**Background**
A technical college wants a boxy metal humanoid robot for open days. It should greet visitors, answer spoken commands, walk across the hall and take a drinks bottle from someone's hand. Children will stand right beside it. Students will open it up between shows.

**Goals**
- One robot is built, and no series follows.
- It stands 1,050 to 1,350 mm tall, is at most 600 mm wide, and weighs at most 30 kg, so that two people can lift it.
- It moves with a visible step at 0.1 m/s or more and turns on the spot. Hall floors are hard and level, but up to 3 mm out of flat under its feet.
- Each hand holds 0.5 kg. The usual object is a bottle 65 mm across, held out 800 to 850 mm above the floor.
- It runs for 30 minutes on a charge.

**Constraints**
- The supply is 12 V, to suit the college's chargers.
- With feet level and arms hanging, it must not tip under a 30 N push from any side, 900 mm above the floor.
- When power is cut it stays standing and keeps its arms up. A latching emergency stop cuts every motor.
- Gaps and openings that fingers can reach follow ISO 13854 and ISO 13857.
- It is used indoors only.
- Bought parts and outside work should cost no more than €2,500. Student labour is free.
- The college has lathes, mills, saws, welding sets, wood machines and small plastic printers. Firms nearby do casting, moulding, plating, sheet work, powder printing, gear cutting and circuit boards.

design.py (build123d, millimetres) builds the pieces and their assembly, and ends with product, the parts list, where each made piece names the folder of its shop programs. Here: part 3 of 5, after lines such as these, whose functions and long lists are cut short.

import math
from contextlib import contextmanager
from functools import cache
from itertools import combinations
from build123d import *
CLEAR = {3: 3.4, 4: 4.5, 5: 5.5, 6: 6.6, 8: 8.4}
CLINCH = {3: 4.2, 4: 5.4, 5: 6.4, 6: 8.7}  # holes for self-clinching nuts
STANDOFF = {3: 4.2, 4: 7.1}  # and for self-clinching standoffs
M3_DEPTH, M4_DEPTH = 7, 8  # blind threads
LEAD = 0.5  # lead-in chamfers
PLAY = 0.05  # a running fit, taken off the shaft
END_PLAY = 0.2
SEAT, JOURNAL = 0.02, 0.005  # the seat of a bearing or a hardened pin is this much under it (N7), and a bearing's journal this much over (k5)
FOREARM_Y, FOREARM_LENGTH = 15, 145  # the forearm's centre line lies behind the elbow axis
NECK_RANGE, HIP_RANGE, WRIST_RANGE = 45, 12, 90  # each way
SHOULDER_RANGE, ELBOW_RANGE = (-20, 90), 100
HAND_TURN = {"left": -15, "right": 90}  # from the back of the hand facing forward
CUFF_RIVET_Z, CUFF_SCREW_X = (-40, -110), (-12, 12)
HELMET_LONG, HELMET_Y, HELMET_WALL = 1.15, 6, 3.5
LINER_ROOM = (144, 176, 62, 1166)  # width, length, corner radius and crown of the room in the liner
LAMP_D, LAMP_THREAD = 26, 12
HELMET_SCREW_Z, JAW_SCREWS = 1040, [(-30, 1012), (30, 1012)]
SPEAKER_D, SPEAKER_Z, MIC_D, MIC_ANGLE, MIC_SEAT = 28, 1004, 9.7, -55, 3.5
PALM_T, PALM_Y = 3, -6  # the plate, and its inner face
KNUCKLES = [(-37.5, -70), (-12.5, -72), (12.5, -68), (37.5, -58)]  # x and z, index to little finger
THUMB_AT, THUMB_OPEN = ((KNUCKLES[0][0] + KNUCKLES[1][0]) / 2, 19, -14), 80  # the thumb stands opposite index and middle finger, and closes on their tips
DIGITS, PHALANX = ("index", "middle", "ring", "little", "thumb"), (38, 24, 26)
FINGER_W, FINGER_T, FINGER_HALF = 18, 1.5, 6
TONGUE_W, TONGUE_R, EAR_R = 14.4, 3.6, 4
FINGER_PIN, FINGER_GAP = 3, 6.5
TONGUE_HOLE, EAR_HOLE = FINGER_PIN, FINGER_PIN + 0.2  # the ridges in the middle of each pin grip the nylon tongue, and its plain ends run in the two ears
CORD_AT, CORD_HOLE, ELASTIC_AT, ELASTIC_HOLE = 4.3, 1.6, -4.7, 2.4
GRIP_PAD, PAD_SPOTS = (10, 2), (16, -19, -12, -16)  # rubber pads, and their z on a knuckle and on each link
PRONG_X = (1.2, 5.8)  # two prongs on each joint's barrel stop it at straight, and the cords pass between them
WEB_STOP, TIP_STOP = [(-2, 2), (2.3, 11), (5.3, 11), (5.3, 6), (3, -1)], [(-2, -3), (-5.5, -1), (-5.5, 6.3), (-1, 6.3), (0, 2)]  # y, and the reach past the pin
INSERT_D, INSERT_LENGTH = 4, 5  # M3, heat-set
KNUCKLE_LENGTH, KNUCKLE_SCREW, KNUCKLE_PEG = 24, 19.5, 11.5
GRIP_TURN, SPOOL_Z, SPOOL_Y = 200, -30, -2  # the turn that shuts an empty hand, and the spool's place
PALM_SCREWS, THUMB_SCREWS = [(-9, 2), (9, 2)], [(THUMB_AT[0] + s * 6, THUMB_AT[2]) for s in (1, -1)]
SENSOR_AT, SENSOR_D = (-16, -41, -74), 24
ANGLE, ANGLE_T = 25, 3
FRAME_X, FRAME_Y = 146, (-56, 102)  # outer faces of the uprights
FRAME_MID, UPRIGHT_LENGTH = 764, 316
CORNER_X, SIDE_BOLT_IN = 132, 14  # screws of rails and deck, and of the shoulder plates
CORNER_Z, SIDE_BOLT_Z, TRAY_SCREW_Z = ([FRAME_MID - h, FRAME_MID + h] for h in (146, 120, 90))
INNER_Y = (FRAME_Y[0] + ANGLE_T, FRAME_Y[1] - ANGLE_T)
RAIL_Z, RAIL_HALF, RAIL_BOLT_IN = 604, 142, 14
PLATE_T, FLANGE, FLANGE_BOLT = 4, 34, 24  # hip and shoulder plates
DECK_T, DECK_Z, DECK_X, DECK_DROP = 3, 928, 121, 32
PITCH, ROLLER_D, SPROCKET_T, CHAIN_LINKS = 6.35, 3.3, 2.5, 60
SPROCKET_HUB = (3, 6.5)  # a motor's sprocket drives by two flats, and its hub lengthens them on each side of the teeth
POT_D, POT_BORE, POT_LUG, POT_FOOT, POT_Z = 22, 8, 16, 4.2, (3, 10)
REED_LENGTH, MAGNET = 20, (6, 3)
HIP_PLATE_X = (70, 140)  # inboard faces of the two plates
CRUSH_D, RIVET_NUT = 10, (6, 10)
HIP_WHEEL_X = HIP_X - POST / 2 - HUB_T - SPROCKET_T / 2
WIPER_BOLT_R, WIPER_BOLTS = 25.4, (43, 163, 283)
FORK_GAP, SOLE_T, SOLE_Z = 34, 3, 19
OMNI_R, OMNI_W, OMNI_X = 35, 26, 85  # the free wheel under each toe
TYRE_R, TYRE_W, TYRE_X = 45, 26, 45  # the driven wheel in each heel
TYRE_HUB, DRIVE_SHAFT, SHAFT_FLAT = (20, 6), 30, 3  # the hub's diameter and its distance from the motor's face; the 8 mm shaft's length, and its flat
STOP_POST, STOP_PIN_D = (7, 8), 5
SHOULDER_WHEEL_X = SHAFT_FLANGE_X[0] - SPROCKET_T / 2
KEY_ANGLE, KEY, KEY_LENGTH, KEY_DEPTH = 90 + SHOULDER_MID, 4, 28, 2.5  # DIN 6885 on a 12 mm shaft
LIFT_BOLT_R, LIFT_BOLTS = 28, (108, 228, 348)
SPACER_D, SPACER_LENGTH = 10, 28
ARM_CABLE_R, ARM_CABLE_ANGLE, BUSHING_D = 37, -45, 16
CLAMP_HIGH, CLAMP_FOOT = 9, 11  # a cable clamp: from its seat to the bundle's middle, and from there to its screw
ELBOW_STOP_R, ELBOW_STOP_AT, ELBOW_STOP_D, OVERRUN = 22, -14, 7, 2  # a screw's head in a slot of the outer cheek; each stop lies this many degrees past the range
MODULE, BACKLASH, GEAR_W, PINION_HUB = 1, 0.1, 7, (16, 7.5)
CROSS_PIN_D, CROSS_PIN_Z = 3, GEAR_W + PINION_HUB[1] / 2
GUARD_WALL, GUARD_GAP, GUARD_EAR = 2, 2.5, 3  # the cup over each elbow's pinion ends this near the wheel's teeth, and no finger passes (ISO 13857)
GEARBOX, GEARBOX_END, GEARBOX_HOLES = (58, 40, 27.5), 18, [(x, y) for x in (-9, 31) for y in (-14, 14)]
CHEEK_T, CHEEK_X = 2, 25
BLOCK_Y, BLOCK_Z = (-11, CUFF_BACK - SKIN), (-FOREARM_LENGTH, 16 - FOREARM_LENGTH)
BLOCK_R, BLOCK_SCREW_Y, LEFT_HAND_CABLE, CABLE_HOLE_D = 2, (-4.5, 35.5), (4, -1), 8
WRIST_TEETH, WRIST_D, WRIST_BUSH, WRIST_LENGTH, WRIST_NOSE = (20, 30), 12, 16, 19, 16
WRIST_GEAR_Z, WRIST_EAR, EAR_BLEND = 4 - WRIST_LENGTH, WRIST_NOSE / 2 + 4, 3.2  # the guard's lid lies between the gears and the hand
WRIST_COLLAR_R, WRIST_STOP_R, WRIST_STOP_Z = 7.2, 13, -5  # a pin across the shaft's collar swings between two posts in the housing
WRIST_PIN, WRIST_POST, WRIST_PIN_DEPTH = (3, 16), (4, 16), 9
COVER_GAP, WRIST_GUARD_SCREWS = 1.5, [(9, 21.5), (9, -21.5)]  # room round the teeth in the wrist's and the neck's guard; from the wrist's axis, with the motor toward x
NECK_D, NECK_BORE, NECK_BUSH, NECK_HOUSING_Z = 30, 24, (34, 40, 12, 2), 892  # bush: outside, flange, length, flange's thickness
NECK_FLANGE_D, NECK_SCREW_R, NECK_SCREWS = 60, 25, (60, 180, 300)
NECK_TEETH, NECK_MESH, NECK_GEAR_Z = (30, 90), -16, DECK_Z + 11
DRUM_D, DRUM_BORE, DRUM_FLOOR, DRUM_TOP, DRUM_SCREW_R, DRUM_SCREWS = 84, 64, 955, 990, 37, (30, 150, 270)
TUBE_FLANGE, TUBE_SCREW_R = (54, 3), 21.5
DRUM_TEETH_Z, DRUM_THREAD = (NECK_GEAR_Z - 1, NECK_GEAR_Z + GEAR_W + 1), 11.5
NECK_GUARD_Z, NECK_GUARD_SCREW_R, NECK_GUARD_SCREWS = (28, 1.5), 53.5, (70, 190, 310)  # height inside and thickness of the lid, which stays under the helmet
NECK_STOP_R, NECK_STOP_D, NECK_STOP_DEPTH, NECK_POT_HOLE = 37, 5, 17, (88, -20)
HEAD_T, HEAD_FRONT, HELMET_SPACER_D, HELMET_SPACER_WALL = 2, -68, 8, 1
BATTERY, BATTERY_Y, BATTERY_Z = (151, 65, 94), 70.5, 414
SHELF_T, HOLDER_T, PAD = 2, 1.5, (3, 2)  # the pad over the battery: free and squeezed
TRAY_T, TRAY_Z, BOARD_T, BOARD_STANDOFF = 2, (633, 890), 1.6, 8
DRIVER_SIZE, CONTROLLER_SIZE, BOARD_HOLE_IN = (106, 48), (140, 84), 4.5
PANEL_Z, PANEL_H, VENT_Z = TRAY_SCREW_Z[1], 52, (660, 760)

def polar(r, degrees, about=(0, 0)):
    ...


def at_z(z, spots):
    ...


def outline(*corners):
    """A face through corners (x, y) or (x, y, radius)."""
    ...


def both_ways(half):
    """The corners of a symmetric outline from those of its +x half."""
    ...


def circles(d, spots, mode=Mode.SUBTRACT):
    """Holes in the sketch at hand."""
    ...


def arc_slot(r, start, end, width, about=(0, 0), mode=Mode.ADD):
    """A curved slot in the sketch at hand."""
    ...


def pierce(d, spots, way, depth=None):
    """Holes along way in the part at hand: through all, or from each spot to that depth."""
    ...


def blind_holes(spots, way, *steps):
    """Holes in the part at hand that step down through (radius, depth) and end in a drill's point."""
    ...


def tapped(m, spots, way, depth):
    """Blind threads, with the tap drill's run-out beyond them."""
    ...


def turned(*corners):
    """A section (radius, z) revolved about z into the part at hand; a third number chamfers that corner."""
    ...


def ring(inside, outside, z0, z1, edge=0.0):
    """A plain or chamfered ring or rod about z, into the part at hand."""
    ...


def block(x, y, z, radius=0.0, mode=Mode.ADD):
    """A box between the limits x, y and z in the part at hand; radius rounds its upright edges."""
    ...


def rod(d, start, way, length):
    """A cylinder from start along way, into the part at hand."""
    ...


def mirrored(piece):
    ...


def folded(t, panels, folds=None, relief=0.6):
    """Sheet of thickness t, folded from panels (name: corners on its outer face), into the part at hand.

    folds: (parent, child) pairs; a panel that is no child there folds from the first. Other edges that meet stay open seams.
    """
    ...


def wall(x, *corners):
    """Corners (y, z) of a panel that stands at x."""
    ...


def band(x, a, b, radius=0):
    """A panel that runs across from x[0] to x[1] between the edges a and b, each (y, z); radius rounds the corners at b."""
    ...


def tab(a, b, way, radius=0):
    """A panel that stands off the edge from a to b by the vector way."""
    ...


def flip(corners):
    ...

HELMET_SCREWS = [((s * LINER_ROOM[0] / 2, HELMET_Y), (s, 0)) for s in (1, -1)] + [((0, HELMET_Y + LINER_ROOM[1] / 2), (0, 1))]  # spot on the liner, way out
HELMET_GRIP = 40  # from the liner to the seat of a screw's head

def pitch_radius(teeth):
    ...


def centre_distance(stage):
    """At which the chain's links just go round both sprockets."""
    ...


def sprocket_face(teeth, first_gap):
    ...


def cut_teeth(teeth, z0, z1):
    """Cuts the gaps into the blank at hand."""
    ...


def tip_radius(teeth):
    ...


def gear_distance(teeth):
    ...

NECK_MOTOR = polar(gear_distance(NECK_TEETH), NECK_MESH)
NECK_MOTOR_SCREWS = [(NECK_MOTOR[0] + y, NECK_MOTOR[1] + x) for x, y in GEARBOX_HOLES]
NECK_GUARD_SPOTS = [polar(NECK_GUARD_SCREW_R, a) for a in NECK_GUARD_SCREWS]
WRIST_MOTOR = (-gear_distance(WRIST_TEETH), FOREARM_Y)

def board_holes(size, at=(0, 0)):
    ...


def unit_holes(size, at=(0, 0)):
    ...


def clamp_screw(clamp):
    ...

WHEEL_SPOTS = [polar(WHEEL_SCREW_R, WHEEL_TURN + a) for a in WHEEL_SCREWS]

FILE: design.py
def cheek_face(head=((24, -16, 8), (24, 24, 22), (BLOCK_Y[0], 24, 12)), screws=WHEEL_SPOTS):
    """Its x and y are the forearm's y and z; head: its corners round the elbow, which on the inner side pass under the pinion's guard."""
    front, rear, low = BLOCK_Y[0], BLOCK_Y[1] - 1, BLOCK_Z[0]
    face = outline((front, low, 2), (rear, low, 2), (rear, -30, 14), *head)
    holes = [(0, 0), *[(y, sum(BLOCK_Z) / 2) for y in BLOCK_SCREW_Y], *screws]
    return face.cut(*[Pos(p) * Face(Wire.make_circle(CLEAR[4] / 2)) for p in holes])


def lighten_cheek():
    with Locations((FOREARM_Y, -84)):
        SlotOverall(44, 18, rotation=90, mode=Mode.SUBTRACT)


@cache
def make_cheek():
    with BuildPart() as cheek:
        with BuildSketch():
            add(cheek_face())
            lighten_cheek()
        extrude(amount=CHEEK_T / 2, both=True)
    return cheek.part


@cache
def make_stop_cheek():
    """The outer cheek; the ends of its slot are the elbow's stops."""
    rim, spare = ELBOW_STOP_R + ELBOW_STOP_D / 2 + 4, OVERRUN - math.degrees(0.5 / ELBOW_STOP_R)
    with BuildPart() as cheek:
        with BuildSketch():
            add(cheek_face([(rim, rim, rim - 2), (BLOCK_Y[0], rim, 6)], ()))
            lighten_cheek()
            arc_slot(ELBOW_STOP_R, ELBOW_STOP_AT - spare, ELBOW_STOP_AT + ELBOW_RANGE + spare, ELBOW_STOP_D + 1, mode=Mode.SUBTRACT)
        extrude(amount=CHEEK_T / 2, both=True)
    return cheek.part


@cache
def make_motor_cheek():
    """Forked round the wrist's motor."""
    with BuildPart() as cheek:
        with BuildSketch():
            add(cheek_face())
            add(Pos(FOREARM_Y) * outline(*both_ways([(18.5, -30, 10), (18.5, -95, 20), (15.2, -124, 20), (15.2, BLOCK_Z[0] - 1)])), mode=Mode.SUBTRACT)
        extrude(amount=CHEEK_T / 2, both=True)
    return cheek.part


BLOCK_THREADS = [tuple(Vector(p).rotate(Axis.Z, HAND_TURN["left"]) + Vector(0, FOREARM_Y))[:2] for p in PALM_SCREWS]


WRIST_STOP_AT = WRIST_RANGE + OVERRUN + math.degrees(math.asin((WRIST_PIN[0] + WRIST_POST[0]) / 2 / WRIST_STOP_R))
WRIST_POSTS = [polar(WRIST_STOP_R, s * WRIST_STOP_AT, (0, FOREARM_Y)) for s in (1, -1)]


def wrist_block():
    """The block between the cheeks, into the part at hand."""
    block((-CHEEK_X, CHEEK_X), BLOCK_Y, BLOCK_Z, BLOCK_R)
    for s in (1, -1):
        tapped(4, [(s * CHEEK_X, y, sum(BLOCK_Z) / 2) for y in BLOCK_SCREW_Y], (-s, 0, 0), M4_DEPTH)


@cache
def make_wrist_block():
    with BuildPart() as piece:
        wrist_block()
        pierce(4, BLOCK_THREADS, (0, 0, 1))
        pierce(CABLE_HOLE_D, [LEFT_HAND_CABLE], (0, 0, 1))
        tapped(3, [(x, BLOCK_Y[1], sum(BLOCK_Z) / 2) for x in CUFF_SCREW_X], (0, -1, 0), M3_DEPTH)
    return piece.part


@cache
def make_wrist_housing():
    """The right wrist's block, with the bush's seat and an ear for the motor."""
    with BuildPart() as piece:
        wrist_block()
        rod(2 * WRIST_EAR, (*WRIST_MOTOR, BLOCK_Z[0]), (0, 0, 1), BLOCK_Z[1] - BLOCK_Z[0])
        fillet([e for e in piece.edges().filter_by(Axis.Z) if abs((e.center() - Vector(*WRIST_MOTOR, sum(BLOCK_Z) / 2)).length - WRIST_EAR) < 0.01 and e.center().X < 0.01 - CHEEK_X], EAR_BLEND)
        pierce(WRIST_BUSH, [(0, FOREARM_Y)], (0, 0, 1))
        pierce(WRIST_NOSE, [WRIST_MOTOR], (0, 0, 1))
        pierce(4, [(*WRIST_MOTOR, sum(BLOCK_Z) / 2)], (-1, 0, 0), 2 * WRIST_EAR)
        tapped(3, [(*polar(POT_LUG, 90, (0, FOREARM_Y)), BLOCK_Z[1])], (0, 0, -1), M3_DEPTH)
        blind_holes(at_z(BLOCK_Z[0], WRIST_POSTS), (0, 0, 1), ((WRIST_POST[0] - SEAT) / 2, WRIST_PIN_DEPTH + 1))
        tapped(3, [(-x, FOREARM_Y + y, BLOCK_Z[0]) for x, y in WRIST_GUARD_SCREWS], (0, 0, 1), M3_DEPTH)
    return mirrored(piece.part)


@cache
def make_wrist_bush():
    r, length = WRIST_BUSH / 2 + 0.015, BLOCK_Z[1] - BLOCK_Z[0]
    with BuildPart() as bush:
        turned((WRIST_D / 2, -2, 0.3), (10, -2, 0.3), (10, 0), (r, 0), (r, length, LEAD), (WRIST_D / 2, length, 0.3))
    return bush.part


@cache
def make_wrist_shaft():
    """z = 0 is the housing's front; the hand is screwed to the wheel at its end."""
    r, tip, back, end = (WRIST_D - PLAY) / 2, tip_radius(WRIST_TEETH[1]), BLOCK_Z[1] - BLOCK_Z[0] + END_PLAY / 2, -WRIST_LENGTH
    with BuildPart() as shaft:
        turned((0, end), (13, end, LEAD), (13, WRIST_GEAR_Z), (tip, WRIST_GEAR_Z), (tip, WRIST_GEAR_Z + GEAR_W), (WRIST_COLLAR_R, WRIST_GEAR_Z + GEAR_W), (WRIST_COLLAR_R, -2.1),
               (r, -2.1), (r, back), (4.5, back), (4.5, back + 1.15), (r, back + 1.15), (r, back + 2.7, 0.3), (POT_BORE / 2, back + 2.7), (POT_BORE / 2, back + POT_Z[1] + 1, LEAD), (0, back + POT_Z[1] + 1))
        cut_teeth(WRIST_TEETH[1], WRIST_GEAR_Z, WRIST_GEAR_Z + GEAR_W)
        pierce(4, PALM_SCREWS, (0, 0, 1))
        blind_holes([(0, -WRIST_COLLAR_R, WRIST_STOP_Z)], (0, 1, 0), ((WRIST_PIN[0] - SEAT / 2) / 2, WRIST_PIN_DEPTH))
    return shaft.part


def gear_cover(teeth, pinion_at, room, lid, mouth):
    """Walls and a lid round a wheel at the origin and its pinion, into the part at hand, which has its feet already; mouth: the hole in the lid."""
    gears = list(zip((pinion_at, (0, 0)), teeth))
    for at, count in gears:
        rod(2 * (tip_radius(count) + COVER_GAP + GUARD_WALL), (*at, 0), (0, 0, 1), room + lid)
    for at, count in gears:
        pierce(2 * (tip_radius(count) + COVER_GAP), [(*at, 0)], (0, 0, 1), room)
    pierce(mouth, [(0, 0, 0)], (0, 0, 1))


@cache
def make_wrist_guard():
    """It stands on the wrist's housing, with the motor toward x, and shuts in the gears and the stops; its lid ends round the shaft's flange."""
    x, y = WRIST_GUARD_SCREWS[0]
    with BuildPart() as guard:
        block((x - 4.5, x + 4.5), (-y - 4.5, y + 4.5), (0, GUARD_EAR), 4)
        gear_cover(WRIST_TEETH, (gear_distance(WRIST_TEETH), 0), 1 - WRIST_GEAR_Z, GUARD_WALL, 28)
        pierce(CLEAR[3], WRIST_GUARD_SCREWS, (0, 0, 1))
    return guard.part


# ================================================================ hand
SERVO_BODY, SERVO_X = (40.5, 20), -10.2
SERVO_SCREWS = [(SERVO_X + a * 24, SPOOL_Z + b * 5) for a in (1, -1) for b in (1, -1)]  # standard servo, 48 x 10


def palm(edge, **tabs):
    y = PALM_Y - PALM_T
    corners = [(17, 0), (-17, 0), (-17, -8, 1), (-37, -8, 3), (-45, -30, 8), (-45, -65, 4), *edge, (20, -62, 3), (27, -53, 3), (45, -52, 4), (45, -32, 8), (17, -12, 3)]
    with BuildPart() as plate:
        folded(PALM_T, {"back": [(x, y, *rest) for x, *rest in corners], "base": band((-17, 17), (y, 0), (12, 0), 6), **tabs})
        pierce(CLEAR[4], PALM_SCREWS, (0, 0, -1), PALM_T)
        with BuildSketch(Plane.XZ.offset(-PALM_Y)):
            with Locations((SERVO_X, SPOOL_Z)):
                RectangleRounded(SERVO_BODY[0] + 0.5, SERVO_BODY[1] + 0.5, 0.5)
            circles(3, SERVO_SCREWS, Mode.ADD)
            circles(3.2, THUMB_SCREWS + [(x, z + back) for x, z in KNUCKLES for back in (KNUCKLE_SCREW, KNUCKLE_PEG)], Mode.ADD)
        extrude(amount=PALM_T, mode=Mode.SUBTRACT)
        if tabs:
            pierce(LAMP_THREAD + 0.3, [SENSOR_AT], (0, 0, 1), PALM_T)
    return plate.part


@cache
def make_palm_left():
    return palm([(-5, -67, 4)])


@cache
def make_palm_right():
    """It also carries the object sensor."""
    x, y, z = Vector(SENSOR_AT) + (0, 0, PALM_T)
    ends = [(x + s * 13, PALM_Y - PALM_T, z) for s in (-1, 1)]
    return mirrored(palm([(x - 13, -66), (x - 13, z), (x + 13, z), (x + 13, -65)], sensor=tab(*ends, (0, y - 13 - ends[0][1], 0), 12)))


def tongue(z, toward, stop=WEB_STOP):
    """A finger joint's barrel at height z, with its neck toward +z or -z and its prongs the other way, into the part at hand."""
    half, (near, far) = TONGUE_W / 2, PRONG_X
    rod(2 * TONGUE_R, (-half, 0, z), (1, 0, 0), TONGUE_W)
    block((-half, half), (-3, 3), sorted((z, z + toward * (FINGER_GAP + 1))))
    for x in (near, -far):
        extrude(Plane.YZ.offset(x) * outline(*[(y, z - toward * reach) for y, reach in stop]), far - near, dir=(1, 0, 0))
    pierce(TONGUE_HOLE, [(-half, 0, z)], (1, 0, 0), TONGUE_W)


def cord_ways(start, end):
    """The holes for both cords from z = start down to end, with a rib over the elastic one, into the part at hand."""
    rod(ELASTIC_HOLE + 2, (0, ELASTIC_AT, -FINGER_GAP), (0, 0, -1), -FINGER_GAP - end)
    for d, y in ((CORD_HOLE, CORD_AT), (ELASTIC_HOLE, ELASTIC_AT)):
        pierce(d, [(0, y, start)], (0, 0, -1), start - end)


KNUCKLE_ELASTIC = (4.7, -3.8)  # it passes beside the insert, on either side


@cache
def make_knuckle():
    with BuildPart() as knuckle:
        block((-TONGUE_W / 2, TONGUE_W / 2), (PALM_Y, FINGER_HALF), (FINGER_GAP, KNUCKLE_LENGTH))
        tongue(0, 1)
        rod(2.9, (0, PALM_Y, KNUCKLE_PEG), (0, -1, 0), PALM_T)
        pierce(INSERT_D, [(0, PALM_Y, KNUCKLE_SCREW)], (0, 1, 0), INSERT_LENGTH + 1.5)
        pierce(CORD_HOLE, [(0, CORD_AT)], (0, 0, 1))
        pierce(ELASTIC_HOLE, [KNUCKLE_ELASTIC, *flip([KNUCKLE_ELASTIC])], (0, 0, 1))
    return knuckle.part


THUMB_ROOT = Pos(0, *THUMB_AT[1:]) * Rot(Z=180) * Rot(X=-THUMB_OPEN)
THUMB_EYE = 10  # from the pin to the cross holes in which the thumb's cords turn
WEB_Y = EAR_R + 2 * FINGER_T


@cache
def make_thumb_post():
    low, high = THUMB_AT[2] - 5.5, THUMB_AT[2] + 5.5
    head = [tuple((THUMB_ROOT * Pos(0, y, z)).position)[1:] for y, z in ((FINGER_HALF, FINGER_GAP), (-7.5, FINGER_GAP), (-7.5, THUMB_EYE + 3))]
    with BuildPart() as joint:
        tongue(0, 1)
    with BuildPart() as post:
        with BuildSketch(Plane.YZ):
            add(outline((PALM_Y, low), (PALM_Y + 8, low), *head, (PALM_Y + 8, high), (PALM_Y, high)))
        extrude(amount=TONGUE_W / 2, both=True)
        block((-10.5, 10.5), (PALM_Y, PALM_Y + 8), (low, high))
        add(THUMB_ROOT * joint.part)
        pierce(INSERT_D, [(x - THUMB_AT[0], PALM_Y, z) for x, z in THUMB_SCREWS], (0, 1, 0), INSERT_LENGTH + 1.5)
        for d, y in ((CORD_HOLE, CORD_AT), (ELASTIC_HOLE, ELASTIC_AT)):
            pierce(d, [(THUMB_ROOT * Pos(0, y)).position], Plane(THUMB_ROOT).z_dir, THUMB_EYE)
            pierce(d + 1, [(THUMB_ROOT * Pos(0, y, THUMB_EYE)).position], (1, 0, 0))
    return post.part

@cache
def make_first_link():
    x, y, length = FINGER_W / 2, WEB_Y, PHALANX[0]
    web = (-FINGER_GAP - 1.5, FINGER_GAP + 1.5 - length)
    side = wall(x, (y, web[0]), (EAR_R - 0.5, web[0]), (EAR_R - 0.5, EAR_R, 3.7), (-EAR_R, EAR_R, 3.7), (-EAR_R, -length - EAR_R, 3.7),
                (EAR_R - 0.5, -length - EAR_R, 3.7), (EAR_R - 0.5, web[1]), (y, web[1]))
    with BuildPart() as link:
        folded(FINGER_T, {"web": band((-x, x), (y, web[0]), (y, web[1])), "left": side, "right": flip(side)})
        pierce(EAR_HOLE, [(0, 0, 0), (0, 0, -length)], (1, 0, 0))
    return link.part


@cache
def make_middle_link():
    with BuildPart() as link:
        block((-TONGUE_W / 2, TONGUE_W / 2), (-FINGER_HALF, FINGER_HALF), (FINGER_GAP - PHALANX[1], -FINGER_GAP), 2)
        tongue(0, -1)
        tongue(-PHALANX[1], 1, TIP_STOP)
        cord_ways(0, FINGER_GAP - PHALANX[1])
    return link.part


@cache
def make_fingertip():
    half, end = FINGER_W / 2, -PHALANX[2]
    with BuildPart() as tip:
        with BuildSketch(Plane.YZ):
            add(outline((EAR_R, EAR_R, EAR_R), (-EAR_R, EAR_R, EAR_R), (-EAR_R, -3), (-FINGER_HALF, -FINGER_GAP), (-4.5, end, 4.5), (FINGER_HALF, end, 5), (FINGER_HALF, -FINGER_GAP), (EAR_R, -3)))
        extrude(amount=half, both=True)
        with BuildSketch(Plane.XZ):
            add(outline((half, 10), (-half, 10), (-half, end, 7), (half, end, 7)))
        extrude(amount=10, both=True, mode=Mode.INTERSECT)
        block((-TONGUE_W / 2 - 0.3, TONGUE_W / 2 + 0.3), (-10, 10), (-FINGER_GAP, 10), mode=Mode.SUBTRACT)
        pierce(FINGER_PIN + 0.3, [(0, 0, 0)], (1, 0, 0))  # it runs on its pin as sintered
        cord_ways(0, -13)
        pierce(5, [(0, 0, -13)], (0, 1, 0))  # room for the cords' knots
    return tip.part


SPLINE_D, SPOOL_D, SPOOL_Z0, SPOOL_H = 5.9, 24, 2, 13.5  # heights on the spool count from the foot of the servo's spline
HORN = (23, 8, 4.5)  # a standard servo's 25-tooth double horn: length, width, height
SPOOL_GROOVES = ((6.5, 5.5, 8.5), (2.8, 9.5, 11.5))  # radius, from, to: shutting the hand winds 24 mm of a finger's cord and 11 of the thumb's
KNOT_HOLES = ([polar(7.6, a) for a in (60, 120, 240, 300)], [polar(4.2, 90)])  # each cord is knotted to length behind its own: the fingers' below, the thumb's on top


@cache
def make_spool():
    """The horn lies in its slot and drives it; the servo's centre screw holds both on."""
    (big, a, b), (small, c, d), r = *SPOOL_GROOVES, SPOOL_D / 2
    with BuildPart() as spool:
        turned((CLEAR[3] / 2, SPOOL_Z0), (r, SPOOL_Z0), (r, a), (big, a), (big, b), (r, b), (r, c), (small, c), (small, d), (r, d), (r, SPOOL_H), (CLEAR[3] / 2, SPOOL_H))
        block((-r, r), (-HORN[1] / 2, HORN[1] / 2), (0, HORN[2]), mode=Mode.SUBTRACT)
        pierce(CORD_HOLE, at_z(a, KNOT_HOLES[0]), (0, 0, -1), a)
        pierce(CORD_HOLE, at_z(d, KNOT_HOLES[1]), (0, 0, 1), SPOOL_H)
    return spool.part


# ================================================================ neck
NECK_FOOT = NECK_HOUSING_Z - NECK_BUSH[3] - END_PLAY
TUBE_SCREWS = [polar(TUBE_SCREW_R, a) for a in NECK_SCREWS]


@cache
def make_neck_housing():
    """z = 0 is the deck's top."""
    bore, pilot, low = NECK_BUSH[0] / 2, NECK_BUSH[1] / 2 - 0.1, NECK_HOUSING_Z - DECK_Z
    with BuildPart() as housing:
        turned((bore, 0, LEAD), (pilot, 0, LEAD), (pilot, -DECK_T), (NECK_FLANGE_D / 2, -DECK_T, LEAD), (NECK_FLANGE_D / 2, -DECK_T - 8, LEAD), (21, -DECK_T - 8), (21, low, LEAD), (bore, low, LEAD))
        pierce(4, [polar(NECK_SCREW_R, a) for a in NECK_SCREWS], (0, 0, 1))
    return housing.part


@cache
def make_neck_drum():
    """z is the height above the floor."""
    foot, tip, teeth = DECK_Z + NECK_BUSH[3], tip_radius(NECK_TEETH[1]), DRUM_TEETH_Z
    with BuildPart() as drum:
        turned((NECK_D / 2, foot, LEAD), (20, foot, LEAD), (20, teeth[0]), (tip, teeth[0]), (tip, teeth[1]), (DRUM_D / 2, teeth[1]), (DRUM_D / 2, DRUM_TOP, 1),
               (DRUM_BORE / 2, DRUM_TOP, LEAD), (DRUM_BORE / 2, DRUM_FLOOR), (NECK_D / 2, DRUM_FLOOR, LEAD))
        cut_teeth(NECK_TEETH[1], *teeth)
        tapped(4, [(*polar(DRUM_SCREW_R, a), DRUM_TOP) for a in DRUM_SCREWS], (0, 0, -1), DRUM_THREAD)
        tapped(4, [(*p, DRUM_FLOOR) for p in TUBE_SCREWS], (0, 0, -1), DRUM_THREAD)
        blind_holes([(-NECK_STOP_R, 0, teeth[0])], (0, 0, 1), (NECK_STOP_D / 2, NECK_STOP_DEPTH))
    return drum.part


@cache
def make_neck_tube():
    r, foot, (flange, t) = (NECK_D - PLAY) / 2, NECK_FOOT - 10, TUBE_FLANGE
    with BuildPart() as tube:
        turned((NECK_BORE / 2, foot, 1), (r, foot, LEAD), (r, DRUM_FLOOR), (flange / 2, DRUM_FLOOR, LEAD), (flange / 2, DRUM_FLOOR + t, LEAD), (NECK_BORE / 2, DRUM_FLOOR + t, 1))
        pierce(CLEAR[4], TUBE_SCREWS, (0, 0, 1))
    return tube.part


@cache
def make_helmet_spacer():
    """It takes the screw's pull off the foam."""
    with BuildPart() as tube:
        ring(HELMET_SPACER_D - 2 * HELMET_SPACER_WALL, HELMET_SPACER_D, 0, HELMET_GRIP)
    return tube.part


@cache
def make_neck_collar():
    with BuildPart() as collar:
        ring(NECK_D, 42, -4.5, 4.5, LEAD)
        pierce(4, [(0, 0, 0)], (1, 0, 0), 30)
    return collar.part


@cache
def make_neck_guard():
    """z = 0 is the deck's top. Its foot is notched for the motor's screws, and for the potentiometer's lug and lead."""
    x, y = NECK_MOTOR
    with BuildPart() as guard:
        for a in NECK_GUARD_SCREWS:
            rod(18, (*polar(NECK_GUARD_SCREW_R - 4, a), 0), (0, 0, 1), GUARD_EAR)
        gear_cover(NECK_TEETH, NECK_MOTOR, *NECK_GUARD_Z, DRUM_D + 4)
        pierce(BUTTON_HEAD[4][0] + 1, at_z(0, NECK_MOTOR_SCREWS), (0, 0, 1), GUARD_EAR)
        block((x - 4.2, x + 4.2), (y + 10, y + 21), (0, 6.5), mode=Mode.SUBTRACT)
        block((x - 2, x + 2), (y - 21, y - 10), (0, 10), mode=Mode.SUBTRACT)
        pierce(CLEAR[3], NECK_GUARD_SPOTS, (0, 0, 1))
    return guard.part


@cache
def make_head_plate():
    z, top, x, rear = DRUM_TOP, HELMET_SCREW_Z + 10, LINER_ROOM[0] / 2, HELMET_Y + LINER_ROOM[1] / 2
    ear = tab((x, HELMET_Y - 12, z), (x, HELMET_Y + 12, z), (0, 0, top - z), 8)
    half = [(38, HEAD_FRONT), (38, -34, 10), (x - 16, HELMET_Y - 12, 8), (x, HELMET_Y - 12), (x, HELMET_Y + 12), (x - 16, HELMET_Y + 12, 8), (9, 62, 12), (9, rear)]
    with BuildPart() as plate:
        folded(HEAD_T, {"plate": [(a, b, z, *r) for a, b, *r in both_ways(half)], "left": ear, "right": flip(ear), "rear": band((-9, 9), (rear, z), (rear, top), 8),
                        "front": band((-38, 38), (HEAD_FRONT, z), (HEAD_FRONT, JAW_SCREWS[0][1] + 8), 4)})
        pierce(44, [(0, 0, 0)], (0, 0, 1))
        pierce(CLEAR[4], [polar(DRUM_SCREW_R, a) for a in DRUM_SCREWS], (0, 0, 1))
        for spot, way in HELMET_SCREWS:
            pierce(CLINCH[5], [(*spot, HELMET_SCREW_Z)], (-way[0], -way[1], 0), HEAD_T)
        pierce(CLINCH[3], [(x, HEAD_FRONT, z) for x, z in JAW_SCREWS], (0, 1, 0), HEAD_T)
    return plate.part


# ================================================================ circuit boards
def bare_board(size):
    with BuildPart() as board:
        with BuildSketch():
            RectangleRounded(*size, 2)
            circles(3.2, board_holes(size))
        extrude(amount=BOARD_T)
    return board.part


@cache
def make_driver_board():
    return bare_board(DRIVER_SIZE)


@cache
def make_controller_board():
    return bare_board(CONTROLLER_SIZE)


# ================================================================ standard parts
SOCKET_HEAD = {3: (5.5, 3, 2.5), 4: (7, 4, 3), 5: (8.5, 5, 4), 6: (10, 6, 5), 8: (13, 8, 6)}  # ISO 4762: across, high, key
BUTTON_HEAD = {3: (5.7, 1.65, 2), 4: (7.6, 2.2, 2.5), 5: (9.5, 2.75, 3), 6: (10.5, 3.3, 4)}  # ISO 7380
CLINCH_BODY = {3: (6.3, 1.5), 4: (7.9, 2), 5: (8.7, 2), 6: (11, 4)}
NUT = {6: (10, 5.2, 7), 8: (13, 6.8, 9.2)}  # ISO 7040: across flats, hexagon, overall
THIN_NUT = {6: (10, 3.2), 8: (13, 4), 12: (18, 6), 22: (27, 4)}


def hexagon(across_flats, z0, z1, mode=Mode.ADD):
    extrude(Pos(Z=z0) * outline(*[polar(across_flats / math.sqrt(3), 60 * k) for k in range(6)]), z1 - z0, dir=(0, 0, 1), mode=mode)


@cache
def make_socket_screw(m, length):
    d, high, key = SOCKET_HEAD[m]
    with BuildPart() as screw:
        turned((0, -length), (m / 2, -length, 0.12 * m), (m / 2, 0), (d / 2, 0), (d / 2, high, 0.1 * high), (0, high))
        hexagon(key, 0.45 * high, high, Mode.SUBTRACT)
    return screw.part


@cache
def make_button_screw(m, length):
    d, high, key = BUTTON_HEAD[m]
    with BuildPart() as screw:
        turned((0, -length), (m / 2, -length, 0.12 * m), (m / 2, 0), (d / 2, 0), (d / 2, 0.15 * high), (0.42 * d, 0.55 * high), (0.65 * key, high), (0, high))
        hexagon(key, 0.4 * high, high, Mode.SUBTRACT)
    return screw.part


@cache
def make_set_screw(m, length):
    with BuildPart() as screw:
        turned((0, -length), (m / 2, -length, 0.12 * m), (m / 2, 0), (0, 0))
        hexagon(m / 2, -m / 2, 0, Mode.SUBTRACT)
    return screw.part


@cache
def make_tapping_screw(d, length):
    with BuildPart() as screw:
        turned((0, -length), (0.3, -length), (d / 2, 2.3 - length), (d / 2, 0), (2.75, 0), (2.75, 1.4), (1.8, 2.4), (0, 2.4))
    return screw.part


@cache
def make_lock_nut(m):
    flats, high, overall = NUT[m]
    with BuildPart() as nut:
        hexagon(flats, 0, high)
        turned((0, high), (0.47 * flats, high), (0.4 * flats, overall), (0, overall))
        pierce(m, [(0, 0)], (0, 0, 1))
    return nut.part


@cache
def make_thin_nut(m):
    with BuildPart() as nut:
        hexagon(THIN_NUT[m][0], 0, THIN_NUT[m][1])
        pierce(m, [(0, 0)], (0, 0, 1))
    return nut.part


@cache
def make_clinch_nut(m):
    d, high = CLINCH_BODY[m]
    with BuildPart() as nut:
        turned((m / 2, -0.9), (CLINCH[m] / 2, -0.9), (CLINCH[m] / 2, 0), (d / 2, 0), (d / 2, high), (m / 2, high))
    return nut.part


@cache
def make_standoff(m, length):
    with BuildPart() as post:
        ring(m, STANDOFF[m], 0, length)
    return post.part


@cache
def make_hex_spacer(length):
    with BuildPart() as post:
        hexagon(5.5, 0, length)
        rod(3, (0, 0, 0), (0, 0, -1), 4.5)
        pierce(3, [(0, 0, length)], (0, 0, -1), 8)
    return post.part


@cache
def make_rivet(d, grip):
    head = [(0.875 * d, 0), (0.76 * d, 0.3 * d), (0.44 * d, 0.52 * d), (0, 0.6 * d)]
    with BuildPart() as rivet:
        turned((d / 2, 0), *head, *[(r, -grip - z) for r, z in head[::-1]], (d / 2, -grip))
    return rivet.part


def plain_pin(d, length):
    with BuildPart() as dowel:
        ring(0, d, 0, length, d / 10)
    return dowel.part


@cache
def make_hardened_pin(d, length):
    return plain_pin(d + 0.012, length)  # m6


@cache
def make_grooved_pin(d, length):
    return plain_pin(d + 0.1, length)  # drawn plain, at the size over its ridges


@cache
def make_stop_post():
    with BuildPart() as post:
        hexagon(STOP_POST[0], 0, STOP_POST[1])
        pierce(4, [(0, 0)], (0, 0, 1))
    return post.part


@cache
def make_blind_rivet_nut():
    with BuildPart() as nut:
        ring(4, RIVET_NUT[0] + 0.1, -RIVET_NUT[1], 0, 0.2)
    return nut.part


@cache
def make_insert():
    with BuildPart() as insert:
        ring(3, INSERT_D, -INSERT_LENGTH, 0)
    return insert.part


@cache
def make_cable_clamp():
    """The bundle runs along y, and the foot points toward x."""
    with BuildPart() as clamp:
        block((-6, CLAMP_FOOT + 4), (-4, 4), (0, 2.5), 2)
        block((-3, 3), (-2.5, 2.5), (2.5, CLAMP_HIGH))
        rod(12.2, (0, -2.5, CLAMP_HIGH), (0, 1, 0), 5)
        pierce(10, [(0, 0, CLAMP_HIGH)], (0, 1, 0))
        pierce(CLEAR[3], [(CLAMP_FOOT, 0)], (0, 0, 1))
    return clamp.part


@cache
def make_finger_pin():
    with BuildPart() as pin:
        ring(0, FINGER_PIN, 0, FINGER_W, 0.3)
        ring(0, FINGER_PIN + 0.1, FINGER_W / 3, 2 * FINGER_W / 3)  # its three ridges are drawn as one band
    return pin.part


@cache
def make_cross_pin():
    with BuildPart() as pin:
        ring(1.2, CROSS_PIN_D, 0, PINION_HUB[0], 0.25)
    return pin.part


@cache
def make_grip_pad():
    d, t = GRIP_PAD
    with BuildPart() as pad:
        turned((0, 0), (d / 2, 0), (0.42 * d, -t), (0, -t))
    return pad.part


@cache
def make_key():
    with BuildPart() as key:
        with BuildSketch():
            SlotOverall(KEY_LENGTH, KEY)
        extrude(amount=KEY)
    return key.part


@cache
def make_e_clip():
    with BuildPart() as clip:
        ring(9, 18.5, 0, 1.1)
        block((0, 10), (-3.8, 3.8), (0, 1.1), mode=Mode.SUBTRACT)
    return clip.part


@cache
def make_magnet():
    with BuildPart() as magnet:
        ring(0, MAGNET[0], 0, MAGNET[1], 0.15)
    return magnet.part


@cache
def make_inner_ring(bearing, proud=0):
    bore, _, width, inner = bearing
    with BuildPart() as race:
        ring(bore, inner, -proud, width + proud)
    return race.part


@cache
def make_outer_ring(bearing, flange=0):
    _, outside, width, inner = bearing
    with BuildPart() as race:
        ring(inner + 0.4, outside, 0, width, 0.3)
        if flange:
            ring(outside - 1, outside + 2 * flange, width - flange, width)
    return race.part


@cache
def make_neck_bush():
    outside, flange, length, t = NECK_BUSH
    with BuildPart() as bush:
        turned((NECK_D / 2, t - length), (outside / 2, t - length, LEAD), (outside / 2, 0), (flange / 2, 0), (flange / 2, t), (NECK_D / 2, t, LEAD))
    return bush.part


@cache
def make_cable_bushing():  # it snaps into its hole; drawn without its barbs and joined as pressed
    with BuildPart() as bushing:
        turned((6.5, -PLATE_T - 1), (BUSHING_D / 2, -PLATE_T - 1, LEAD), (BUSHING_D / 2, 0), (9.5, 0), (9.5, 1.5), (6.5, 1.5, LEAD))
    return bushing.part


@cache
def make_omni_sleeve():
    with BuildPart() as sleeve:
        ring(8.2, 14, -OMNI_W / 2 - 1, OMNI_W / 2 + 1)
        ring(13, 18, -4, 4)
    return sleeve.part


@cache
def make_omni_wheel():
    """Two staggered rows of five barrels let the toe roll sideways too."""
    # The barrels turn on pins of their own; they are drawn in one with the hub
    half, waist, span = OMNI_W / 2, 6, 21
    ends = [(x - OMNI_R + waist, z) for x, z in (polar(OMNI_R, s * span) for s in (-1, 1))]
    flank = Edge.make_three_point_arc(ends[0], (waist, 0), ends[1])
    section = Face(Wire([flank, *Wire.make_polygon([ends[1], (0, ends[1][1]), (0, ends[0][1]), ends[0]], close=False).edges()]))
    barrel = Solid.revolve(section, 360, Axis.Y).rotate(Axis.Y, 180)
    with BuildPart() as wheel:
        turned((7.1, -half), (OMNI_R - 11, -half, 1), (OMNI_R - 11, half, 1), (7.1, half), (7.1, 4.1), (9.1, 4.1), (9.1, -4.1), (7.1, -4.1))
        add([Rot(Z=36 * k) * Pos(OMNI_R - waist, 0, half / 2 * (-1) ** k) * barrel for k in range(10)])
    return wheel.part


TYRE_SIDES = [TYRE_X - FORK_GAP / 2 + s * TYRE_W / 2 for s in (-1, 1)]
TYRE_SET_SCREW = (TYRE_HUB[1] + TYRE_SIDES[0]) / 2


@cache
def make_drive_wheel():
    """z = 0 is the motor's face; its bore has the shaft's flat."""
    (near, far), r, rim = TYRE_SIDES, TYRE_HUB[0] / 2, TYRE_R - 10
    with BuildPart() as wheel:
        turned((0, TYRE_HUB[1]), (r, TYRE_HUB[1], LEAD), (r, near + 9), (rim - 2, near + 9), (rim, near), (TYRE_R, near, 3), (TYRE_R, far, 3), (rim, far),
               (rim - 2, far - 9), (0, far - 9))
        with BuildSketch():
            Circle(4)
            split(bisect_by=Plane.YZ.offset(SHAFT_FLAT + 0.02), keep=Keep.BOTTOM)
        extrude(amount=far, mode=Mode.SUBTRACT)
        pierce(4, [(0, 0, TYRE_SET_SCREW)], (1, 0, 0), r)
    return wheel.part


@cache
def make_chain(stage):
    """About the large sprocket's centre."""
    # Its links are drawn as one piece
    small, large, bearing = stage
    r, big, centres = pitch_radius(small), pitch_radius(large), centre_distance(stage)
    lean = math.degrees(math.asin((big - r) / centres))
    on_large, run = large * (90 + lean) / 360, centres * math.cos(math.radians(lean)) / PITCH
    leave, meet = Vector(polar(big, 90 - lean)), Vector(polar(r, 90 - lean, (centres, 0)))
    half = []
    for k in range(CHAIN_LINKS // 2 + 1):
        if k < on_large:
            half.append(Vector(polar(big, 180 - k * 360 / large)))
        elif k < on_large + run:
            half.append(leave + (meet - leave) * ((k - on_large) / run))
        else:
            half.append(Vector(polar(r, (CHAIN_LINKS / 2 - k) * 360 / small, (centres, 0))))
    pins = [p.rotate(Axis.Z, bearing) for p in half + [Vector(p.X, -p.Y) for p in half[-2:0:-1]]]
    links = list(zip(pins, [*pins[1:], pins[0]]))

    def edge(side):  # the link plates' waisted outline
        waists = [(a + b) / 2 + (b - a).normalized().rotate(Axis.Z, 90 * side) * 2.1 for a, b in links]
        crowns = [p + ((w + v) / 2 - p + (after - before).normalized().rotate(Axis.Z, 90 * side) * 4).normalized() * 2.9
                  for p, w, v, before, after in zip(pins, [waists[-1], *waists], waists, [pins[-1], *pins], [*pins[1:], pins[0]])]
        return Wire([Edge.make_three_point_arc(w, c, v) for w, c, v in zip([waists[-1], *waists], crowns, waists)])

    with BuildPart() as chain:
        plates = Face(edge(1), [edge(-1)])
        for s in (1, -1):
            extrude(Pos(Z=s * 1.6) * plates, 1.5, dir=(0, 0, s))
        add([Solid.make_cylinder(ROLLER_D / 2, 7.8, Plane(p - Vector(0, 0, 3.9))) for p in pins])
    return chain.part


# ================================================================ motors and servos: z = 0 is the mounting face
WIPER_SHAFT, LIFT_SHAFT = (10, 8.5, 8), (8, 6.5, 6)  # diameter, across flats, thread
WIPER_REACH = HIP_WHEEL_X - HIP_PLATE_X[0]  # to the middle of the sprocket
LIFT_REACH = SHOULDER_WHEEL_X - FRAME_X + SPACER_LENGTH
HUB_ENDS = (-SPROCKET_T / 2 - SPROCKET_HUB[0], SPROCKET_T / 2 + SPROCKET_HUB[1])


def car_motor(box_d, deep, bolts, m, boss, can_d, can_at, can_way, can):
    """A worm gearbox with three tapped bosses, and the motor's can beside it."""
    with BuildPart() as motor:
        turned((0, -deep), (box_d / 2 - 8, -deep), (box_d / 2, 6 - deep), (box_d / 2, -5, 3), (boss[0] / 2, -5), (boss[0] / 2, boss[1], 1), (0, boss[1]))
        for spot in bolts:
            rod(2.4 * m, (*spot, 0), (0, 0, -1), 8)
        start, way = Vector(can_at), Vector(can_way)
        rod(0.45 * can_d, start - way * (box_d / 2 - 8), way, box_d)
        rod(can_d, start + way * can[0], way, can[1] - can[0] - 5)
        rod(0.4 * can_d, start + way * can[0], way, can[1] - can[0])
        pierce(m, [(*spot, 0) for spot in bolts], (0, 0, -1), 14)
        pierce(boss[2] + 0.1, [(0, 0, -10.1)], (0, 0, 1), 40)
    return motor.part


@cache
def make_wiper_motor_left():
    return car_motor(84, 42, [polar(WIPER_BOLT_R, a) for a in WIPER_BOLTS], 6, (20, 9, WIPER_SHAFT[0] + 2), 56, (0, 28, -31), (1, 0, 0), (40, 124))


@cache
def make_wiper_motor_right():
    return mirrored(make_wiper_motor_left())


@cache
def make_lift_motor_left():
    return car_motor(72, 30, [polar(LIFT_BOLT_R, a) for a in LIFT_BOLTS], 5, (16, 4, LIFT_SHAFT[0] + 2), 40, (24, 0, -22), (0, -1, 0), (34, 116))


@cache
def make_lift_motor_right():
    return mirrored(make_lift_motor_left())


def flats(d, across, z0, z1, mode=Mode.ADD):
    face = Face(Wire.make_circle(d / 2)).intersect(outline((-d, -across / 2), (d, -across / 2), (d, across / 2), (-d, across / 2))).faces()[0]
    extrude(Pos(Z=z0) * face, z1 - z0, dir=(0, 0, 1), mode=mode)


@cache
def make_motor_shaft(shaft, reach):
    d, across, m = shaft
    with BuildPart() as output:
        ring(0, d + 2, -10, reach + HUB_ENDS[0])
        flats(d, across, reach + HUB_ENDS[0], reach + HUB_ENDS[1] - 0.3)
        ring(0, m, 0, reach + HUB_ENDS[1] + NUT[m][2] + 1)
    return output.part


@cache
def make_motor_sprocket(teeth, shaft):
    with BuildPart() as wheel:
        extrude(sprocket_face(teeth, 0), SPROCKET_T / 2, both=True)
        ring(0, shaft[0] + 4, *HUB_ENDS)
        flats(shaft[0] + 0.04, shaft[1] + 0.04, -10, 10, Mode.SUBTRACT)
    return wheel.part


@cache
def make_gearmotor():
    (length, width, deep), end = GEARBOX, -GEARBOX_END
    with BuildPart() as motor:
        block((end, end + length), (-width / 2, width / 2), (-deep, -1.5), 4)
        for spot in GEARBOX_HOLES:
            rod(8, (*spot, 0), (0, 0, -1), 2)
        rod(25, (end + length, 0, -14.5), (1, 0, 0), 54)
        rod(10, (end + length, 0, -14.5), (1, 0, 0), 57)
        pierce(4, [(*spot, 0) for spot in GEARBOX_HOLES], (0, 0, -1), 9)
        pierce(8.1, [(0, 0, 0)], (0, 0, -1), 12.1)
    return motor.part


@cache
def make_d_shaft():
    """An 8 mm output shaft with a flat toward x."""
    with BuildPart() as output:
        ring(0, 7.98, -12, DRIVE_SHAFT, 0.3)
        block((SHAFT_FLAT, 5), (-4, 4), (TYRE_HUB[1], DRIVE_SHAFT), mode=Mode.SUBTRACT)
    return output.part


@cache
def make_pinned_shaft(length, pin_z):
    """An 8 mm output shaft with a cross hole along x."""
    with BuildPart() as output:
        ring(0, 7.98, -12, length, 0.3)
        pierce(CROSS_PIN_D, [(0, 0, pin_z)], (1, 0, 0))
    return output.part


@cache
def make_wrist_motor():
    nose = BLOCK_Z[0] - BLOCK_Z[1]
    with BuildPart() as motor:
        turned((4.05, 0), (WRIST_NOSE / 2 - 0.02, 0, LEAD), (WRIST_NOSE / 2 - 0.02, nose), (10.5, nose), (12, nose - 14), (13.5, nose - 16), (17, nose - 42), (17, nose - 74, 2),
               (0, nose - 74), (0, -12.1), (4.05, -12.1))
    return motor.part


@cache
def make_wrist_motor_cap():
    with BuildPart() as cap:
        turned((0, 0), (17, 0, 1), (17, -18, 3), (0, -18))
    return cap.part


@cache
def make_servo():
    """Its ears lie on z = 0, and its output points to +z."""
    (length, width), top = SERVO_BODY, SPOOL_Y - PALM_Y + PALM_T - 0.5
    with BuildPart() as servo:
        block((SERVO_X - length / 2, SERVO_X + length / 2), (-width / 2, width / 2), (top - 26, top), 1.5)
        block((SERVO_X - 27.5, SERVO_X + 27.5), (-9, 9), (-2.5, 0), 2)
        pierce(CLEAR[3], [(x, z - SPOOL_Z) for x, z in SERVO_SCREWS], (0, 0, 1))
        pierce(SPLINE_D + 0.1, [(0, 0, top)], (0, 0, -1), 6.1)
    return servo.part


def spline(d, length):
    """The 25 teeth of a standard servo's output, from z = 0."""
    return Solid.extrude(outline(*[polar(d / 2 - 0.3 * (k % 2), 7.2 * k) for k in range(50)]), (0, 0, length))


@cache
def make_servo_spline():
    with BuildPart() as output:
        ring(0, SPLINE_D, -6.5, 0)
        add(spline(SPLINE_D, 3.5))
        pierce(3, [(0, 0, 3.5)], (0, 0, -1), 7)
    return output.part


@cache
def make_servo_horn():
    length, width, high = HORN
    with BuildPart() as horn:
        ring(0, width - PLAY, 0, high)
        with BuildSketch(Plane.XY.offset(SPOOL_Z0)):
            SlotOverall(length, width - PLAY)
        extrude(amount=high - SPOOL_Z0)
        pierce(CLEAR[3], [(0, 0)], (0, 0, 1))
        add(spline(SPLINE_D + 0.02, 3.5), mode=Mode.SUBTRACT)
    return horn.part


# ================================================================ sensors and electrics
@cache
def make_pot():
    """It stands on its lug, toward x, and its terminals point the other way."""
    low, high = POT_Z
    with BuildPart() as pot:
        ring(12.2, POT_D, low, high, 0.3)
        block((POT_D / 2 + 0.6, POT_LUG + 3.5), (-3.5, 3.5), (0, POT_FOOT), 1.5)
        block((8, POT_LUG - 2), (-3.5, 3.5), (low, POT_FOOT))
        block((-POT_D / 2 - 2.5, -8), (-4, 4), (low + 1, high - 1))
        pierce(CLEAR[3], [(POT_LUG, 0)], (0, 0, 1))
    return pot.part


@cache
def make_pot_rotor():
    """Its bore is slit into four jaws, which spring onto the shaft."""
    low, high = POT_Z
    with BuildPart() as rotor:
        turned((POT_BORE / 2 + 0.1, low), (6, low), (6, high), (POT_BORE / 2 - 0.03, high), (POT_BORE / 2 - 0.03, low + 4), (POT_BORE / 2 + 0.1, low + 3))
        with BuildSketch(Plane.XY.offset(low + 1.5)):
            with PolarLocations(POT_BORE / 2, 4, 45):
                Rectangle(6, 0.8)
        extrude(amount=high, mode=Mode.SUBTRACT)
    return rotor.part


@cache
def make_reed_switch():
    with BuildPart() as reed:
        ring(0, 6, -REED_LENGTH + 3, 0, 0.5)
        hexagon(7, -REED_LENGTH, 3 - REED_LENGTH + 0.5)
    return reed.part


def panel_part(thread, length, *head):
    """A threaded barrel below z = 0 under a round head, whose section is given from the rim inward."""
    with BuildPart() as part:
        turned((0, -length), (thread / 2, -length, LEAD), (thread / 2, 0), *head)
    return part.part


@cache
def make_eye_lamp():
    return panel_part(LAMP_THREAD, 26, (LAMP_D / 2, 0), (LAMP_D / 2, 6), (9, 8), (4, 9), (0, 9))


@cache
def make_object_sensor():
    r = SENSOR_D / 2
    return panel_part(LAMP_THREAD, 22, (r, 0, 1), (r, 12), (r - 2, 17), (r - 6, 20), (0, 21))


@cache
def make_stop_button():
    return panel_part(22, 36, (15, 0), (15, 5), (9, 6), (9, 15), (20, 15), (20, 21), (15, 26), (0, 28))


@cache
def make_start_button():
    return panel_part(12, 22, (7.5, 0), (7.5, 8), (5.5, 8), (5.5, 7), (0, 7))


@cache
def make_panel_fuse():
    return panel_part(12, 26, (7.5, 0), (7.5, 3), (6, 3), (6, 14, 1), (0, 14))


@cache
def make_jack():
    return panel_part(8, 13, (5, 0), (5, 2), (2.85, 2), (2.85, -7), (1.05, -7), (1.05, 0), (0, 0))


@cache
def make_main_switch():
    with BuildPart() as switch:
        block((-9, 9), (-15, 15), (-24, 0), 1)
        turned((0, 0), (6, 0), (6, 11, LEAD), (2, 11), (3, 28, 1), (0, 28))
    return switch.part


@cache
def make_relay():
    """The hole of its tab is the origin."""
    with BuildPart() as relay:
        block((-14, 14), (-36, -8), (0, 27), 2)
        block((-7, 7), (-9, 6), (0, 2), 2)
        for x in (-8.5, 8.5):
            for y in (-29, -15):
                block((x - 0.4, x + 0.4), (y - 3.15, y + 3.15), (27, 37))
        pierce(CLEAR[4], [(0, 0)], (0, 0, 1))
    return relay.part


@cache
def make_fuse_holder():
    with BuildPart() as holder:
        block((6, 38), (-8, 8), (0, 13), 3)
        block((-5, 8), (-5, 5), (0, 2.5), 2)
        pierce(CLEAR[3], [(0, 0)], (0, 0, 1))
    return holder.part


@cache
def make_unit(size):
    """A cased unit with two ears."""
    length, width, high = size
    with BuildPart() as unit:
        block((-length / 2, length / 2), (-width / 2, width / 2), (0, high), 2)
        block((-length / 2 - 8, length / 2 + 8), (-5, 5), (0, 2.5), 3)
        pierce(CLEAR[3], unit_holes(size), (0, 0, 1))
    return unit.part


TERMINALS = [(-63, s * 22.5, BATTERY[2]) for s in (1, -1)]  # minus and plus, both at one end, as on the standard 12 V 7 Ah block (NP7-12)


@cache
def make_battery():
    length, width, high = BATTERY
    with BuildPart() as battery:
        block((-length / 2, length / 2), (-width / 2, width / 2), (0, high), 3)
        for x, y, z in TERMINALS:  # 6.3 mm tabs
            block((x - 3.15, x + 3.15), (y - 0.4, y + 0.4), (z, z + 6))
    return battery.part


@cache
def make_battery_pad():
    with BuildPart() as pad:
        block((10 - BATTERY[0] / 2, BATTERY[0] / 2 - 10), (-10, 10), (0, PAD[0]))
    return pad.part


@cache
def make_speaker():
    with BuildPart() as speaker:
        turned((0, 1.5), (SPEAKER_D / 2 - 2, 0.5), (SPEAKER_D / 2 - 2, 0), (SPEAKER_D / 2, 0), (SPEAKER_D / 2, 3), (8, 6), (8, 9), (0, 9))
    return speaker.part


@cache
def make_microphone():
    with BuildPart() as capsule:
        ring(0, MIC_D, 0, 5, 0.3)
    return capsule.part


# ================================================================ where each copy goes, in the order of assembly
X, Y, Z = Vector(1, 0, 0), Vector(0, 1, 0), Vector(0, 0, 1)
placed, bodies, joins, joints, couples, loops, drives, tools, wheels = {}, {"body": []}, [], [], [], [], [], [], []
steps = [[]]  # the order, and after it the groups that are being built aside
links = {}


def on(point, way, x_dir=None):
    """A place whose z points along way."""
    return Plane(point, x_dir or (Y if abs(Vector(way).X) > 0.9 else X - Vector(way) * X.dot(Vector(way))), way).location


def across(x, spot=(0, 0), angle=0, way=1):
    """A place at x whose z points sideways, and whose own x is turned from the rear upward by angle."""
    return on((x, *spot), X * way, Vector(0, *polar(1, angle)))


def listed(vector):
    return [round(v, 4) for v in vector]


def mate(mesh, wheel_angle, teeth):
    """The pinion's angle at which it meshes with its wheel."""
    return mesh + 180 - (wheel_angle - mesh) * teeth[1] / teeth[0] + 180 / teeth[0]


class Link:
    """A frame on one side of the robot, and the body that moves with it. Places are given for the left side."""

    def __init__(self, body, side, base=Location()):
        self.body, self.side, self.base = body, side, base
        self.sign = -1 if side == "right" else 1
        bodies.setdefault(body, [])

    def own(self, v):
        return Vector(self.sign * Vector(v).X, Vector(v).Y, Vector(v).Z)

    def locate(self, at, even):
        """even: the piece's own axis across which it is symmetric, or has its mirrored twin."""
        plane = Plane(at)
        x_dir, z_dir = (self.own(v) * (self.sign if even == axis else 1) for v, axis in ((plane.x_dir, "X"), (plane.z_dir, "Z")))
        return self.base * Plane(self.own(plane.origin), x_dir, z_dir).location

    def point(self, *p):
        return listed((self.base * Pos(self.own(p))).position)

    def way(self, v):
        return listed(((self.base * Pos(self.own(v))).position - self.base.position).normalized())

    def at(self, at):
        return Link(self.body, self.side, self.locate(at, "X"))

    def hinge(self, name, at, axis, limits=None, body=None):
        """The link that turns on this one about axis through the origin of at; the axis is given in this link."""
        name = f"{self.side} {name}".strip()
        child = links[name] = Link(f"{self.side} {body}".strip() if body else name, self.side, self.locate(at, "X"))
        joints.append({"name": name, "type": "hinge", "on": self.body, "moves": child.body, "at": self.point(*at.position),
                       "axis": [self.sign * v for v in self.way(axis)], **({"range": [round(v, 2) for v in limits]} if limits else {})})
        child.joint = name
        return child

    def moving_with(self, other):
        return Link(other.body, self.side, self.base)

    def place(self, piece, at=Location(), even="Y"):
        if piece.endswith(" *"):
            piece, even = piece[:-1] + self.side, "X"
        placed.setdefault(piece, []).append(self.locate(at, even))
        bodies[self.body].append(name := f"{piece}-{len(placed[piece])}")
        return name

    def step(self, copies, come=None, travel=None, **more):
        """come: the way they come from, or a list of straight moves from their place outward."""
        if isinstance(come, list):
            more["path"] = [listed(Vector(self.way(move)) * move.length) for move in come]
        elif come:
            more.update({"from": self.way(come), "travel": travel})
        steps[-1].append({"put": copies, **more})

    def put(self, piece, at=Location(), come=None, travel=None, even="Y", **held):
        """Places one copy or a list of them in one step. held: press, glue or clamp = the copy that takes them."""
        copies = [self.place(piece, a, even) for a in (at if isinstance(at, list) else [at])]
        self.step(copies, come, travel)
        joins.extend([c, other, how] for how, other in held.items() for c in copies)
        return copies if isinstance(at, list) else copies[0]

    def fasten(self, piece, spots, way, travel=30, **held):
        """Screws, nuts, rivets and the like, which bear on spots and come from way."""
        return self.put(piece, [on(p, Vector(way)) for p in spots], Vector(way), travel, **held)

    def screw(self, size, spots, way):
        return self.fasten(f"{'Button' if size[0] == 'B' else 'Socket'} screw M{size[1:]}", spots, way, int(size.split("x")[1]) + 8)

    def pair(self, pieces, other, at, come, travel, even="Y", turned_to=None):
        """The two parts of a bought unit, in one step: the first stays with this link, the second with the other."""
        copies = [self.place(pieces[0], at, even), self.moving_with(other).place(pieces[1], turned_to or at)]
        self.step(copies[:], come, travel)
        return copies

    @contextmanager
    def aside(self, name, come=None, travel=None):
        name = f"{self.side} {name}".strip()
        steps.append([])
        yield
        group = steps.pop()
        steps[-1].append({"group": name, "steps": group})
        self.step(["@" + name], come, travel)


def drive(link, motor, rated, peak, speed):
    drives.append({"joint": link.joint, "by": motor, "rated": rated, "peak": peak, "speed": speed})


def fit_pot(fixed, turning, at, shaft, screw="B3x8", farther=()):
    """farther: the moves that lead on out of the frame."""
    way = Plane(at).z_dir
    come = [way * 25, *farther] if farther else way
    _, rotor = fixed.pair(("Potentiometer", "Potentiometer rotor"), turning, at, come, 25)
    fixed.put(f"Button screw M{screw[1:]}", at * Pos(POT_LUG, 0, POT_FOOT), come, 16)
    if shaft:
        joins.append([rotor, shaft, "press"])
    return rotor


def fit_bearing(fixed, turning, kind, at, come, seat):
    outer, inner = fixed.pair((f"{kind} bearing outer ring", f"{kind} bearing inner ring"), turning, at, come, 25)
    joins.append([outer, seat, "press"])
    return inner


def fit_chain_motor(frame, rotor, name, spot, face_x, stage, shaft, wheel_x, come, travel):
    with frame.aside(name.lower(), come, travel):
        motor = frame.pair((f"{name} *", f"{name} shaft"), rotor, across(face_x, spot), None, None, turned_to=across(face_x, spot, stage[2]))
        sprocket = frame.moving_with(rotor).put(f"{name} sprocket", across(wheel_x, spot, stage[2]), X, 25)
        frame.moving_with(rotor).fasten(f"Lock nut M{shaft[2]}", [(wheel_x + HUB_ENDS[1], *spot)], X)
    return motor, sprocket


def fit_chain(frame, name, at, rotor, joint, sprockets):
    chain = frame.place(name, at, "Z")
    frame.step([chain], in_place="threaded")  # and closed with its connecting link
    couples.append({"follows": rotor.joint, "drive": joint.joint, "between": sprockets, "belt": chain})


def fit_pinion(rotor, piece, at, come):
    gear, across_hub = rotor.put(piece, at, come, 25), Plane(at).x_dir
    rotor.put("Cross pin", on((at * Pos(-PINION_HUB[0] / 2, 0, CROSS_PIN_Z)).position, across_hub, Plane(at).z_dir), across_hub, 18, press=gear)
    return gear


def fit_cable_clamp(link, x, way, clamp):
    link.put("Cable clamp", across(x, *clamp, way), X * way, 20)
    link.screw("B3x6", [(x + 2.5 * way, *clamp_screw(clamp))], X * way)

def fit_frame_half(body, rear):
    """A rail with its two uprights; the rear half is the front half turned about."""
    half = body.at(Pos(Y=sum(FRAME_Y)) * Rot(Z=180)) if rear else body
    name, y = "rear" if rear else "front", INNER_Y[0]
    with half.aside(f"{name} frame", *((Z, 30) if rear else ())):
        rail = half.put("Rail", Pos(0, y, RAIL_Z))
        half.fasten("Clinch nut M5", [(s * CORNER_X, y + ANGLE_T, CORNER_Z[0]) for s in (1, -1)], Y, press=rail)
        for s in (1, -1):
            with half.aside(f"{name} upright {(3 - s) // 2}", -Y, 40):
                upright = half.put("Upright", Pos(s * FRAME_X, FRAME_Y[0], FRAME_MID) * Rot(Y=90 + 90 * s))
                half.fasten("Clinch nut M5", [(s * (FRAME_X - ANGLE_T), FRAME_Y[0] + SIDE_BOLT_IN, z) for z in SIDE_BOLT_Z], X * -s, press=upright)
                half.fasten("Clinch nut M4", [(s * CORNER_X, y, z) for z in ([PANEL_Z] if rear else TRAY_SCREW_Z)], Y, press=upright)
        half.screw("B5x10", [(s * CORNER_X, FRAME_Y[0], CORNER_Z[0]) for s in (1, -1)], -Y)
